**Hand-over after the visit to the robot-kit customer**

The customer builds small four-wheeled robots for schools and clubs. The robots must drive forwards, sideways and diagonally and turn on the spot, without steering. That calls for mecanum wheels, with free rollers at 45° round the rim. Each robot takes two wheels of each hand. This job is the right-handed one, 50,000 a year. For this customer that means: with the wheel lying flat, the rollers facing you lean to the left at the top.

The chassis exists, so these are fixed:
- The motor shaft runs 40 mm above the floor, so the wheel is 80 mm over the rollers, within 1 mm.
- The wheel may be 40 mm wide at most.
- The motor carries a hexagon coupling, 6.7 mm across flats, free over its last 15 mm and tapped M3 in its end. The wheel must push on by hand and be held by one M3 screw from the outside. The customer supplies coupling and screw.

Targets:
- 120 g at most, because the motors are small.
- 10 kg on one wheel, at up to 0.5 m/s in any direction.
- Pupils drive into walls, so the wheel must survive slipping at full load now and then.
- Nothing hard may touch the floor at 10 kg.
- The unloaded rolling radius may vary by 0.5 mm over a turn.
- No pin or other small part may work loose in a pupil's hands.
- No oiling.

The robots run indoors on clean floors, in rooms from dry to humid. This is a cheap product, and cost matters a great deal.

## Design

## What the floor does to the wheel

Ten kilograms is 98 N, and at times one roller carries all of it. I assume a floor friction of 0.7. A free roller can only be pushed along its own axle, so slip gives 0.7 × 98 = 69 N of thrust. Towards a roller's end the floor's push leans about 12° to the axle's normal and adds 98 × sin 12° = 20 N. The worst thrust is about 90 N.

The forward part of the slip force gives the hub torque: 0.7 × 98 N × 0.707 × 40 mm = 1.9 N m.

## Nine rollers, two shells

| Choice | Taken | Alternative at the brief's limits | Why it loses |
|---|---|---|---|
| Roller count | 9 | 6 | Each must cover 60°. The contact alone spans 2 × 32.4 × tan 30° = 37 mm, which leaves 3 mm of the width for both rims |
| | | 12 | Neighbouring axles pass 12 mm apart, so the rubber gets thinner, and there are three more of every roller piece |
| Hub | Two moulded shells | Solid plastic drum | 61 cm³ is 64 g. With 66 g of rollers and axles it passes 120 g |
| | | Two 1 mm steel discs | 71 g the pair, so 137 g before any spacer |
| Axle fixing | Blind seats, trapped by the halves | Bolts and nuts through the ears | Holes at 45° to the mould's draw need nine slides in each tool, and a nut can work loose |

The 66 g is nine rollers of about 5.7 g and nine axles of 1.6 g.

## Making nine barrels roll as one circle

The roller is 15.2 mm across at the middle, so its axle stands 40 − 7.6 = 32.4 mm from the wheel's centre. At 18 mm the neighbours would collide: their axles would pass 15.5 mm apart and the rubber would need 17 mm.

A straight cylinder would stand outside the 80 mm circle at its ends. The tread is therefore a barrel, falling to 11.8 mm over its 31.5 mm length. It carries for about 34° of each 40°. The edges of two treads bridge the rest, with a dip of 40 × (1 − cos 3°) = 0.05 mm.

The hard flanges lie about 0.7 mm inside the circle, or 0.6 mm with the end play taken up, and the ears 1 mm.

## A roller that runs dry

The core is a PA6 spool that turns on a steel axle with 0.25 mm of clearance. A raised land, 6.5 mm across, runs on the ABS ear. The seat's mouth leaves about 20 mm² of contact, so the worst thrust gives 90 / 20 = 4.5 MPa.

Sideways at 0.5 m/s the land slides at about 0.21 m/s, and each roller works a ninth of the time. At 69 N the mean PV is 3.4 × 0.21 / 9 = 0.08 MPa m/s. Diagonally, two wheels stand still and one roller in each never rests. On its end, the 20 N from the lean alone gives 1 × 0.19 = 0.19 MPa m/s, above the roughly 0.1 that dry nylon stands. Before release the core needs a self-lubricating nylon.

Nylon grows by about 0.25 mm over the 35.4 mm core at 50% humidity, and by roughly 0.45 mm at 80%. The end play is 0.6 mm, so the roller stays free.

The axle is 2.5 mm across. Taking its full 41.5 mm as the span, bending is at most (98 × 41.5 / 4 + 69 × 7.6 / 2) / 1.53 mm³ = 840 MPa. Soft wire would bend, so it is hardened to 38 HRC, about 1,200 MPa tensile. The weight alone brings up to 660 MPa back every turn; fatigue is still to be worked out, with the load's real spread along the core.

## Axles that cannot come out

Each ear has a pocket that opens along the wheel's axis, so a plain two-plate mould can form it. The rear pocket grips the axle 0.1 mm tight, between its inner flank, which bears the weight, and a crush rib. The front pocket has 0.1 mm of play across and 0.3 mm lengthwise.

With the halves closed, an axle lifting out of one pocket runs into the bottom of the other. The ears are closed outside.

## From the coupling to the ears

The rear half has a hexagon socket 15 mm deep, from 6.75 mm at the bottom to 7.01 mm at the mouth. That taper is 0.5° of draft a side. The torque therefore enters mostly near the bottom, where a 13 mm sleeve leaves 2.6 mm over the hexagon's corners. Five ribs carry it to the drum; one of them is thickened to 4.4 mm as far as the index stud's boss. Gussets between the rollers prop each ear on the drum and run out into it with a 5 mm radius.

The M3 screw clamps two 2 mm webs on the coupling's end. Its head goes down the front half's hexagon bore.

Five spigots centre the halves. Even if all the torque crossed the joint, each would carry 1.94 / 0.0195 / 5 = 20 N. A stud at 10 mm radius lets the halves close in one position only, because five screws and nine rollers agree only once a turn.

## Materials and tools for 50,000 wheels

| Piece | Count | Material | Process | What it asks of the shape |
|---|---|---|---|---|
| Front and rear hub | 1 + 1 | ABS, which keeps its size in humid rooms | Injection moulding, two plates, gated in the web; the web's hole is drilled there afterwards | Nothing undercut along the axis; drafted walls, mostly near 2 mm |
| Roller core | 9 | PA6 | Injection moulding, parted along its axis, with a pin from each end for the bore | Gate on the collar, which the tread covers |
| Tread | 9 | TPU, 85 Shore A, a grade that bonds to nylon | Moulded round the core | A bare neck at each end, where the tool shuts |
| Axle | 9 | 23MnB4 steel | Cut from wire, pointed, hardened, tumbled, zinc plated | One diameter, no shoulder |
| Screw | 5 | Bought, 2 × 8 mm tapping, pan head | – | About 4.4 mm of full thread in the rear half |

## Building it from one side

1. Mould the treads on the cores and check the bores.
2. Lay the rear hub with its inside up and press in nine axles. They stand at their slant unaided.
3. Slide on the rollers.
4. Lower the front hub. The stud enters 6 mm before closing and the spigots 4.2 mm before; then funnels catch the axle tips. The drums butt, which sets the end play whatever the screws' torque.
5. Drive five screws, spin every roller and check the run-out.

## Check against the brief

| Target | Verdict |
|---|---|
| Right-handed | Met: seen from outside the rim, the rollers lean 45° to the left at the top |
| 80 mm, within 1 mm | Met: 80 mm, and under 80.5 mm with mould line and play |
| 40 mm wide at most | Met: 36 mm |
| 120 g at most | Met on paper: an estimated 106 g, against a budget of 98 g within a tenth |
| Hexagon coupling, one M3 screw | Fit to be tested: 0.05 mm of clearance at the bottom, 0.31 mm at the mouth |
| 10 kg at 0.5 m/s, no oil | Open: axle fatigue to be worked out, the core's nylon to be changed, ear strength and wear to be tested |
| Slip at full load | To be tested, as an occasional peak |
| Nothing hard on the floor | To be tested: about 0.6 mm of room against an estimated 0.5 mm of squeeze |
| Radius varies by 0.5 mm at most | Met by geometry, about 0.2 mm with play; moulded run-out to be gauged |
| No loose small parts | Axles met: trapped while the halves are screwed together. The five screws' hold is to be tested |
| Cheap | Not costed; piece and tool prices are needed before release |

These weak spots stay open:
- **Ears:** slip at full load on a roller's end puts an estimated 22 MPa in the ear, above the roughly 17 MPa that ABS stands for long. It is a peak load, not a duty; the slip test must show that the ear holds.
- **Socket:** the wheel rocks slightly on the coupling until the M3 screw is tight. How much depends on the coupling's tolerance, which the customer must give.
- **Front web:** it is highly stressed beside a freshly tightened M3 head, until the head beds in. A tightening torque has to be set for it.
- **Thin places:** the ribs taper from 1.2 to 1.0 mm, and the seat floors are 1.15 mm (front) and 1.45 mm (rear). They may fill poorly, so a filling study comes before the tools.
- **Seat flanks:** their parallel parts have no draft, so that they hold the axle squarely. They may drag in the tool; the toolmaker must agree to them or get draft.

design.py (build123d, millimetres) builds the pieces and their assembly, and ends with product, the parts list, where each made piece names the folder of its shop programs. Its other words: bodies: what moves as one, the first standing still; joins: how the copies of a body hold; joints: a tree, each at 0 in the pose drawn; order: each copy with the way it comes from, and how far; show: about six seconds of the product at work; stands: false if it is held, hung or bolted down; mounted: what a wall, door or bench holds; spins: how it spins; part_of: the larger machine; carries: the load of its use; yearly: how many are made in a year; spec: the ratings, loads, sizes and flows of such a product.

FILE: design.py
"""Right-handed 80 mm mecanum wheel: two moulded hub halves trap nine rubber-coated rollers."""

from functools import cache
from math import cos, hypot, radians, sin, tan

from build123d import *


# Wheel
WHEEL_D, WIDTH = 80, 36
ROLLERS, SLANT = 9, 45
CLOCK = -54  # where the first roller and the index hole point
HALF = WIDTH / 2

# Roller
TREAD_D, TREAD_END_D, TREAD_L, TREAD_EDGE = 15.2, 11.8, 31.5, 0.5
SEAM_W, SEAM_H = 0.2, 0.06  # mould line round the middle
CORE_L, FLANGE_D, FLANGE_T, FLANGE_EDGE, NECK_D = 35.4, 9.8, 1.1, 0.45, 7.8
THRUST_D, THRUST_H, FLANGE_LEAN = 6.5, 0.2, 0.05  # raised land that runs on the ear, and draft of the flange's faces
WAIST_D, WAIST_L, KEY_W, KEY_H = 6.4, 24, 1.2, 0.7  # waist and four keys that lock the tread against turning
COLLAR_D, COLLAR_T = FLANGE_D, 1.6  # takes the tread's thrust, and buries the core's gate under the rubber
AXLE_D, AXLE_L, AXLE_CHAMFER = 2.5, 41.5, 0.25
BORE_PLAY, END_PLAY = 0.25, 0.6  # of the core; the end play allows for nylon's swelling
SEAT_PINCH, SEAT_PLAY, AXLE_PLAY = 0.1, 0.1, 0.3  # the axle is pressed home in its rear seat, and has play in its front one
CRUSH_R, CRUSH_DEPTH = 0.3, 1.6  # the rib that pinches the axle in the rear seat, and how far in it crosses the axle
SEAT_GRIP, SEAT_FLARE = 1, 10  # the seat's flanks are parallel so far past the axle's centre; then they and the end wall open as a funnel
FIT = 0.1  # moulding tolerance
PITCH_R = (WHEEL_D - TREAD_D) / 2

# Rim and ears
RIM_R, RIM_T = 34.3, 2.5  # radius to the rim's nine flats
EAR_R, EAR_T, EAR_INSET = 4.3, 4.2, 0.8  # the nose is set in from the axle, to clear the floor by 1 mm
EAR_UPPER, EAR_LOWER, EAR_FLANK = 25, 80, 14  # angles at which the flanks leave the round nose, and their length
VALLEY_START, VALLEY_OPEN, VALLEY_SLOPE = 16.5, 58, 35
EDGE_R, INNER_EDGE_R, RIDGE_R, VALLEY_R, EAR_BLEND = 1.5, 0.6, 1.8, 1, 2
CORED_R = 29.5  # inside this radius the ears are thinned to the rim's wall
GUSSET_TURN, GUSSET_T, GUSSET_R, GUSSET_SLOPE = 30.5, 2.2, 33.5, 42  # props each ear on the drum, between the rollers
TOE_Z, TOE_R = 9.3, 5  # the gusset's edge curves level and runs out into the ear
RIM_LOW = 8  # no part of the rim comes nearer to the joint
RELIEF_R, RELIEF_L, RELIEF_TAPER = 5.7, 5, 26  # hollow that clears the roller's end
EAR_IN = (CORE_L + END_PLAY) / 2
EAR_OUT = EAR_IN + EAR_T

# Dish and drum
RECESS_D, RECESS_DEPTH, RECESS_FILLET, RECESS_DRAFT = 44.8, 6, 0.4, 5
MOUTH_D, MOUTH_DEPTH, MOUTH_EDGE, MOUTH_BLEND = 49.4, 2.2, 0.8, 2
WALL, DRAFT, DRUM_DRAFT, ROOT_R, LEAD_IN = 1.8, 0.6, 1, 0.5, 0.4
DRUM_R, DRUM_T, DRUM_H, DISH_R = 23.2, 1.5, 7, 25.2  # the drum, which flares to DISH_R under the rim
HEX_AF, HEX_TURN = 7, -12  # at the front mouth
SOCKET_AF, SOCKET_DRAFT, HEX_L = 6.75, 0.5, 15  # the rear socket, at its bottom: a push fit on the usual 6.7 mm hexagon motor coupling
WEB_T, WEB_HOLE_D = 2, 3.4  # the coupling's M3 screw clamps both halves' webs on its end
SLEEVE_D, RIB_T, RIB_H, TIE_T = 11, 1.2, 9, 2.4  # one rib is thicker where it ties the index boss to the sleeve
REAR_SLEEVE_D, REAR_TIE_T = 13, 4.4  # the rear sleeve takes the coupling's torque; its tie and ribs run on to the joint
INDEX_D, INDEX_R = 4, 10
INDEX_BOSS_D, STUD_D, STUD_H = 6.4, 3.4, 6  # the rear half's stud finds the index hole in one position and meets a rib in the other four
SPIGOT_D, SPIGOT_H = 4.6, 4.2  # the rear screw bosses enter the front ones before the axles reach their seats
FLOOR_Z = HALF - RECESS_DEPTH
UNDER_Z = FLOOR_Z - WALL

# Screws
SCREWS, SCREW_R, SCREW_TURN, COUNTERBORE_D = 5, 19.5, 36, 4.8
SCREW_D, SCREW_L, POINT_L, HEAD_D, HEAD_H = 2, 8, 1.6, 3.8, 1.66  # pan-head thread-forming screw for plastics
BOSS_D, CLEAR_D, PILOT_D, HEAD_Z, PILOT_L = 7.2, 2.3, 1.6, 5.8, 2.5

UP = (Align.CENTER, Align.CENTER, Align.MIN)
DOWN = (Align.CENTER, Align.CENTER, Align.MAX)
ROLLER = Pos(PITCH_R, 0, 0) * Rot(SLANT, 0, 0)  # middle of the first roller, z along its axle
ROLLER_PLACES = [turn * ROLLER for turn in PolarLocations(0, ROLLERS)]
SCREW_PLACES = PolarLocations(SCREW_R, SCREWS, SCREW_TURN).locations
INDEX_PLACE = Pos(INDEX_R, 0)
SLOPE = tan(radians(DRAFT))
RIDGE_Y = (HALF * cos(radians(SLANT)) - EAR_OUT) / sin(radians(SLANT))
FLANK = Plane(Pos(VALLEY_START, RIDGE_Y, HALF) * Rot(0, 0, -VALLEY_OPEN) * Rot(-VALLEY_SLOPE, 0, 0))


def outside(radius):
    """Picks the edges beyond a radius."""
    return lambda edge: hypot((edge @ 0.5).X, (edge @ 0.5).Y) > radius


def facets(top, ear, drop, mouth_r, radius=WHEEL_D / 2 + WALL):
    """A ring with nine valleys: one side of each is square to an axle, the other slopes over the next roller."""
    with BuildPart() as valley:
        with Locations(ROLLER * Pos(0, 0, ear)):
            Box(WHEEL_D, WHEEL_D, HALF, align=UP)
        split(bisect_by=FLANK.offset(-drop))
        ear_side = valley.faces().filter_by(Plane(ROLLER)).sort_by(Axis.Z)[0]
        fillet(ear_side.edges() & valley.faces().filter_by(FLANK).edges(), VALLEY_R)
    with BuildPart() as ring:
        Cylinder(radius, top, align=UP)
        Cone(mouth_r - top, mouth_r, top, align=UP, mode=Mode.SUBTRACT)
        with PolarLocations(0, ROLLERS):
            add(valley.part, mode=Mode.SUBTRACT)
        fillet(ring.edges().filter_by(GeomType.LINE).group_by(Axis.Z)[-1], RIDGE_R)
    return ring.part


def relief():
    """Room under the rim for the ends of the rollers."""
    with BuildPart() as room:
        with Locations([place * Pos(0, 0, EAR_IN) for place in ROLLER_PLACES]):
            Cone(RELIEF_R + RELIEF_L * tan(radians(RELIEF_TAPER)), RELIEF_R, RELIEF_L, align=DOWN)
    return room.part


def wedge(radius, start, sweep, flank):
    """A round nose between two straight flanks."""
    with BuildSketch() as outline:
        with BuildLine():
            nose = CenterArc((0, 0), radius, start, sweep)
            Polyline(nose @ 1, nose @ 1 + (nose % 1) * flank, nose @ 0 - (nose % 0) * flank, nose @ 0)
        make_face()
    return outline.sketch


@cache
def rim():
    """The faceted rim with its nine ears."""
    with BuildPart() as ear:
        with BuildSketch(Plane(ROLLER * Pos(-EAR_INSET, 0))):
            add(wedge(EAR_R, -EAR_LOWER, EAR_LOWER + EAR_UPPER, EAR_FLANK))
        extrude(amount=WIDTH)
    with BuildPart() as plate:
        # Outline: nine flats, with an ear blended in at each corner
        with BuildSketch(Plane.XY.offset(RIM_LOW)):
            RegularPolygon(RIM_R, ROLLERS, major_radius=False, rotation=180 / ROLLERS)
        extrude(amount=HALF)
        with PolarLocations(0, ROLLERS):
            add(ear.part)
        split(bisect_by=Plane.XY.offset(RIM_LOW))
        split(bisect_by=Plane.XY.offset(HALF + FIT), keep=Keep.BOTTOM)
        corners = plate.edges() - plate.edges().filter_by(Plane.XY) - plate.faces().filter_by(GeomType.CYLINDER).edges()
        fillet(corners, EAR_BLEND)
        Cylinder(RECESS_D / 2, WIDTH, align=UP, mode=Mode.SUBTRACT)
        # Outer face
        add(facets(HALF, EAR_OUT, 0, MOUTH_D / 2), mode=Mode.INTERSECT)
        fillet(plate.edges(Select.NEW).filter_by(outside(CORED_R)), EDGE_R)
        mouth = plate.faces().filter_by(GeomType.CONE)
        fillet(mouth.edges().filter_by(outside(DRUM_R)), MOUTH_EDGE)
        # Inner face: one wall below the outer, and thicker at the ears
        add(facets(HALF - RIM_T, EAR_IN, RIM_T, RECESS_D / 2 - FIT), mode=Mode.SUBTRACT)
        fillet(plate.edges(Select.NEW).filter_by(outside(CORED_R)), INNER_EDGE_R)
        add(facets(HALF - RIM_T, EAR_OUT - RIM_T, RIM_T, DRUM_R, CORED_R), mode=Mode.SUBTRACT)
        add(relief(), mode=Mode.SUBTRACT)
    return plate.part


def hub_half(sleeve_d, tie_t, rib_h):
    """What both halves share; the joint lies at z = 0 and the outer face looks up."""
    lean, drum_slope = UNDER_Z * SLOPE, tan(radians(DRUM_DRAFT))
    dish_top = HALF - MOUTH_DEPTH - FIT
    drum_mid = DRUM_R - DRUM_T / 2
    knee = (DRUM_R - DRUM_T + TOE_Z * tan(radians(GUSSET_SLOPE)), TOE_Z)
    with BuildPart() as gusset:
        with BuildSketch(Plane(Pos(0, 0, dish_top) * Rot(180, 0, 0))):
            with PolarLocations((drum_mid + GUSSET_R) / 2, 1, GUSSET_TURN):
                Rectangle(GUSSET_R - drum_mid, GUSSET_T)
        extrude(amount=dish_top, taper=DRAFT)
        with BuildSketch(Plane.XZ) as edge:
            Polygon((0, 0), (DRUM_R - DRUM_T, 0), knee, (RIM_R, TOE_Z), (RIM_R, HALF), (0, HALF), align=None)
            fillet(edge.vertices().sort_by_distance(knee)[0], TOE_R)
        revolve(axis=Axis.Z, mode=Mode.INTERSECT)
        split(bisect_by=Plane(ROLLER).offset(EAR_OUT - WALL), keep=Keep.BOTTOM)
    with BuildPart() as hub:
        # Drum and floor
        with BuildSketch(Plane.XZ):
            Polygon((DRUM_R - DRUM_T, 0), (DRUM_R, 0), (DRUM_R + DRUM_H * drum_slope, DRUM_H), (DISH_R, dish_top),
                    (0, dish_top), (0, UNDER_Z), (DRUM_R - DRUM_T - UNDER_Z * drum_slope, UNDER_Z), align=None)
        revolve(axis=Axis.Z)
        # Sleeve, bosses and ribs
        for places, d in (([Pos()], sleeve_d), ([INDEX_PLACE], INDEX_BOSS_D), (SCREW_PLACES, BOSS_D)):
            with Locations(places):
                Cone(d / 2, d / 2 + lean, UNDER_Z, align=UP)
        with BuildSketch(Plane(Pos(0, 0, UNDER_Z) * Rot(180, 0, 0))):
            with PolarLocations(drum_mid / 2, SCREWS):
                Rectangle(drum_mid, RIB_T)
            Rectangle(INDEX_R, tie_t, align=(Align.MIN, Align.CENTER))
        extrude(amount=rib_h, taper=DRAFT)
        fillet(hub.edges().filter_by(Plane.XY).filter_by_position(Axis.Z, UNDER_Z - FIT, UNDER_Z + FIT), ROOT_R)
        add(rim())
        with PolarLocations(0, ROLLERS):
            add(gusset.part)
        # Recess
        with BuildSketch(Plane.XZ) as recess:
            Polygon((0, FLOOR_Z), (RECESS_D / 2, FLOOR_Z), (RECESS_D / 2 + RECESS_DEPTH * tan(radians(RECESS_DRAFT)), HALF), (0, HALF), align=None)
            fillet(recess.vertices().group_by(Axis.Y)[0].sort_by(Axis.X)[-1], RECESS_FILLET)
        revolve(axis=Axis.Z, mode=Mode.SUBTRACT)
        fillet(hub.edges(Select.NEW).group_by(Axis.Z)[-1], MOUTH_BLEND)
        Cylinder(WEB_HOLE_D / 2, FLOOR_Z, align=UP, mode=Mode.SUBTRACT)
    return hub.part


def seats(bottom, crush=0):
    """A blind axle seat in each ear. It opens along the wheel's axis, so it needs no slide; its end wall stops the axle's chamfer"""
    width, middle = AXLE_D + SEAT_PLAY, ROLLER * Pos(crush / 2, 0)
    with BuildPart() as seat:
        with BuildSketch(Plane(middle).offset(EAR_IN)):
            Circle(width / 2)
            Rectangle(width, SEAT_GRIP, align=(Align.CENTER, Align.MAX))
            with Locations((0, -SEAT_GRIP)):
                Trapezoid(width + 2 * EAR_R * tan(radians(SEAT_FLARE)), EAR_R, 90 - SEAT_FLARE, align=(Align.CENTER, Align.MAX))
        extrude(amount=bottom - EAR_IN)
        split(bisect_by=Plane(ROLLER * Pos(0, AXLE_CHAMFER - AXLE_D / 2, bottom) * Rot(-90 - SLANT - SEAT_FLARE, 0, 0)))
        if crush:
            # A crush rib along the draw, on the outer flank, presses the axle on the flank that bears the load
            with Locations((middle * Pos(width / 2 - crush + CRUSH_R, 0, EAR_IN + CRUSH_DEPTH)).position):
                Cylinder(CRUSH_R, HALF, mode=Mode.SUBTRACT)
    return [turn * seat.part for turn in PolarLocations(0, ROLLERS)]


def cored(places, d, level):
    """Drafted holes from the floor of the recess down to a level."""
    depth = FLOOR_Z - level
    with BuildPart() as holes:
        with Locations([place * Pos(0, 0, level) for place in places]):
            Cone(d / 2 - depth * SLOPE, d / 2, depth, align=UP)
    return holes.part


def make_front_hub():
    socket = SPIGOT_D / 2 + FIT
    with BuildPart() as hub:
        add(hub_half(SLEEVE_D, TIE_T, RIB_H))
        add(seats(AXLE_L / 2 + AXLE_PLAY), mode=Mode.SUBTRACT)
        with BuildSketch(Plane.XY.offset(FLOOR_Z)):
            RegularPolygon(HEX_AF / 2, 6, major_radius=False, rotation=HEX_TURN)
        extrude(amount=WEB_T - FLOOR_Z, taper=DRAFT, mode=Mode.SUBTRACT)
        add(cored([INDEX_PLACE], INDEX_D, 0), mode=Mode.SUBTRACT)
        add(cored(SCREW_PLACES, COUNTERBORE_D, HEAD_Z), mode=Mode.SUBTRACT)
        # Sockets and clearance holes
        with Locations(SCREW_PLACES):
            Cone(socket, socket - SPIGOT_H * SLOPE, SPIGOT_H + FIT, align=UP, mode=Mode.SUBTRACT)
            Cone(socket + LEAD_IN, socket - LEAD_IN, 2 * LEAD_IN, align=UP, mode=Mode.SUBTRACT)
            Cylinder(CLEAR_D / 2, HEAD_Z, align=UP, mode=Mode.SUBTRACT)
    return hub.part


def make_rear_hub():
    """Built face up like the front half, and turned over in the wheel."""
    pilot, nose = SPIGOT_H + PILOT_L, WEB_T + HEX_L
    with BuildPart() as hub:
        add(hub_half(REAR_SLEEVE_D, REAR_TIE_T, UNDER_Z))
        add(seats(AXLE_L / 2, crush=SEAT_PLAY + SEAT_PINCH), mode=Mode.SUBTRACT)
        # The sleeve runs on into the recess, to give the coupling a long socket
        with Locations((0, 0, FLOOR_Z)):
            Cone(REAR_SLEEVE_D / 2, REAR_SLEEVE_D / 2 - (nose - FLOOR_Z) * SLOPE, nose - FLOOR_Z, align=UP)
        fillet(hub.edges(Select.LAST).filter_by(GeomType.CIRCLE).filter_by(outside(HEX_AF / 2)), ROOT_R)
        with BuildSketch(Plane.XY.offset(nose)):
            RegularPolygon(SOCKET_AF / 2 + HEX_L * tan(radians(SOCKET_DRAFT)), 6, major_radius=False, rotation=-HEX_TURN)
        extrude(amount=-HEX_L, taper=SOCKET_DRAFT, mode=Mode.SUBTRACT)
        chamfer(hub.edges(Select.LAST).group_by(Axis.Z)[-1], LEAD_IN)
        # Index stud, spigots and pilot holes, with their bosses cored from outside
        add(cored([INDEX_PLACE], INDEX_D, WALL), mode=Mode.SUBTRACT)
        add(cored(SCREW_PLACES, COUNTERBORE_D, PILOT_L), mode=Mode.SUBTRACT)
        for places, d, height in (([INDEX_PLACE], STUD_D, STUD_H), (SCREW_PLACES, SPIGOT_D, SPIGOT_H)):
            with Locations(places):
                Cone(d / 2 - height * SLOPE, d / 2, height, align=DOWN)
            chamfer(hub.edges(Select.LAST).group_by(Axis.Z)[0], LEAD_IN)
        with Locations([place * Pos(0, 0, -SPIGOT_H) for place in SCREW_PLACES]):
            Cone(PILOT_D / 2, PILOT_D / 2 - pilot * SLOPE, pilot, align=UP, mode=Mode.SUBTRACT)
            Cone(CLEAR_D / 2, PILOT_D / 2, (CLEAR_D - PILOT_D) / 2, align=UP, mode=Mode.SUBTRACT)
    return hub.part


@cache
def make_roller_core():
    end, bore, flange, neck, waist = CORE_L / 2, (AXLE_D + BORE_PLAY) / 2, FLANGE_D / 2, NECK_D / 2, WAIST_D / 2
    face, shoulder = end - THRUST_H, WAIST_L / 2 + neck - waist
    with BuildPart() as core:
        with BuildSketch(Plane.XZ) as section:
            Polygon((bore, 0), (COLLAR_D / 2, 0), (COLLAR_D / 2, COLLAR_T / 2 - FLANGE_LEAN), (waist, COLLAR_T / 2), (waist, WAIST_L / 2), (neck, shoulder),
                    (neck, face - FLANGE_T), (flange, face - FLANGE_T + FLANGE_LEAN), (flange, face - FLANGE_LEAN),
                    (THRUST_D / 2 + THRUST_H, face), (THRUST_D / 2, end), (bore, end), align=None)
            fillet(section.vertices().filter_by(lambda v: v.X > neck + FIT and v.Y > shoulder), FLANGE_EDGE)
            mirror(about=Plane.XZ)
        revolve(axis=Axis.Z)
        with PolarLocations(waist, 4):
            Box(2 * KEY_H, KEY_W, 2 * shoulder)
    return core.part


def barrel():
    """The tread's outside: seen along the wheel's axis, the nine barrels form one circle."""
    end = TREAD_L / 2
    with BuildPart() as body:
        with BuildSketch(Plane.XZ) as section:
            with BuildLine():
                ThreePointArc((TREAD_END_D / 2, -end), (TREAD_D / 2, 0), (TREAD_END_D / 2, end))
                Polyline((TREAD_END_D / 2, end), (0, end), (0, -end), (TREAD_END_D / 2, -end))
            make_face()
            fillet(section.vertices().group_by(Axis.X)[-1], TREAD_EDGE)
            Polygon((TREAD_D / 2 - SEAM_H, -SEAM_W), (TREAD_D / 2 + SEAM_H, 0), (TREAD_D / 2 - SEAM_H, SEAM_W), align=None)
        revolve(axis=Axis.Z)
    return body.part


def make_tread():
    with BuildPart() as tread:
        add(barrel())
        Cylinder(AXLE_D, CORE_L, mode=Mode.SUBTRACT)
        add(make_roller_core(), mode=Mode.SUBTRACT)
    return tread.part


def make_axle():
    with BuildPart() as axle:
        Cylinder(AXLE_D / 2, AXLE_L)
        chamfer(axle.edges().filter_by(GeomType.CIRCLE), AXLE_CHAMFER)
    return axle.part


def make_screw():
    with BuildPart() as screw:
        Cylinder(HEAD_D / 2, HEAD_H, align=UP)
        fillet(screw.edges().sort_by(Axis.Z)[-1], HEAD_H / 2)
        with BuildSketch(Plane.XY.offset(HEAD_H)):
            Rectangle(SCREW_D, SCREW_D / 4)
            Rectangle(SCREW_D / 4, SCREW_D)
        extrude(amount=-HEAD_H / 2, mode=Mode.SUBTRACT)
        Cylinder(SCREW_D / 2, SCREW_L - POINT_L, align=DOWN)
        with Locations((0, 0, -SCREW_L)):
            Cone(SCREW_D / 10, SCREW_D / 2, POINT_L, align=UP)
    return screw.part


WHEEL = Pos(0, 0, HALF) * Rot(0, 0, CLOCK)

if __name__ == "__main__":
    core, tread, axle, screw = make_roller_core(), make_tread(), make_axle(), make_screw()
    assembly = Compound(children=[
        WHEEL * make_front_hub(),  # Front hub-1
        WHEEL * Rot(180, 0, 0) * make_rear_hub(),  # Rear hub-1
        *[WHEEL * place * core for place in ROLLER_PLACES],  # Roller core
        *[WHEEL * place * tread for place in ROLLER_PLACES],  # Tread
        *[WHEEL * place * axle for place in ROLLER_PLACES],  # Axle
        *[WHEEL * place * Pos(0, 0, HEAD_Z) * screw for place in SCREW_PLACES],  # Screw
    ])

AXLES = {n: Plane(WHEEL * place) for n, place in enumerate(ROLLER_PLACES, 1)}
SCREW_COPIES = [f"Screw-{n + 1}" for n in range(SCREWS)]
RATED_N, GRIP = 98, 0.7  # 10 kg on one roller, and its friction on the floor

product = {
    "name": "Mecanum wheel, 80 mm, right-handed",
    "yearly": 50000,
    "part_of": "robot vehicle",
    "pieces": {
        "Front hub": {"folder": "front_hub", "material": "ABS", "finish": "#f2b216 plastic"},
        "Rear hub": {"folder": "rear_hub", "material": "ABS", "finish": "#f2b216 plastic"},
        "Roller core": {"folder": "roller_core", "material": "PA6", "finish": "white plastic"},
        "Tread": {"folder": "tread", "material": "TPU", "finish": "black rubber"},  # 85 Shore A, a grade that bonds to nylon
        "Axle": {"folder": "axle", "material": "bolt steel 23MnB4", "finish": "zinc steel"},
        "Screw": {"bought": f"TAPPING {SCREW_D}x{SCREW_L}"},
    },
    "bodies": {
        "hub": ["Front hub-1", "Rear hub-1", *SCREW_COPIES, *[f"Axle-{n}" for n in AXLES]],
        **{f"roller {n}": [f"Roller core-{n}", f"Tread-{n}"] for n in AXLES},
    },
    "joins": [*[[f"Tread-{n}", f"Roller core-{n}", "overmould"] for n in AXLES], *[[f"Axle-{n}", "Rear hub-1", "press"] for n in AXLES]],
    "joints": [{"name": f"roller {n}", "type": "hinge", "on": "hub", "moves": f"roller {n}", "at": list(axle.origin), "axis": list(axle.z_dir)}
               for n, axle in AXLES.items()],
    "spins": {"axis": [0, 0, 1], "at": [0, 0, HALF]},
    "order": [
        {"put": ["Rear hub-1"]},
        *[{"put": [f"Axle-{n}"], "from": list(axle.z_dir), "travel": AXLE_L} for n, axle in AXLES.items()],  # each stands at its slant by itself
        *[{"group": f"roller {n}", "steps": [
            {"put": [f"Roller core-{n}"]},
            {"put": [f"Tread-{n}"], "from": list(axle.z_dir), "travel": CORE_L},
        ]} for n, axle in AXLES.items()],
        *[{"put": [f"@roller {n}"], "from": list(axle.z_dir), "travel": AXLE_L} for n, axle in AXLES.items()],
        {"put": ["Front hub-1"], "from": [0, 0, 1], "travel": WIDTH},
        {"put": SCREW_COPIES, "from": [0, 0, 1], "travel": WIDTH},
    ],
    "show": [
        {"move": {f"roller {n}": 360 for n in AXLES}, "seconds": 2},
        {"move": {"spin": 360, **{f"roller {n}": 1440 for n in AXLES}}, "seconds": 4, "steady": True},
    ],
    "stands": False,
    "mounted": ["Rear hub-1"],
    "carries": [{"on": ["Tread-1"], "newtons": RATED_N, "way": list(-AXLES[1].x_dir)}],
    "spec": {
        "size": [WHEEL_D, WHEEL_D, WIDTH],
        "grams": 98,
        "loads": [{"on": "Tread-1", "newtons": GRIP * RATED_N, "way": list(AXLES[1].z_dir)}],
    },
}
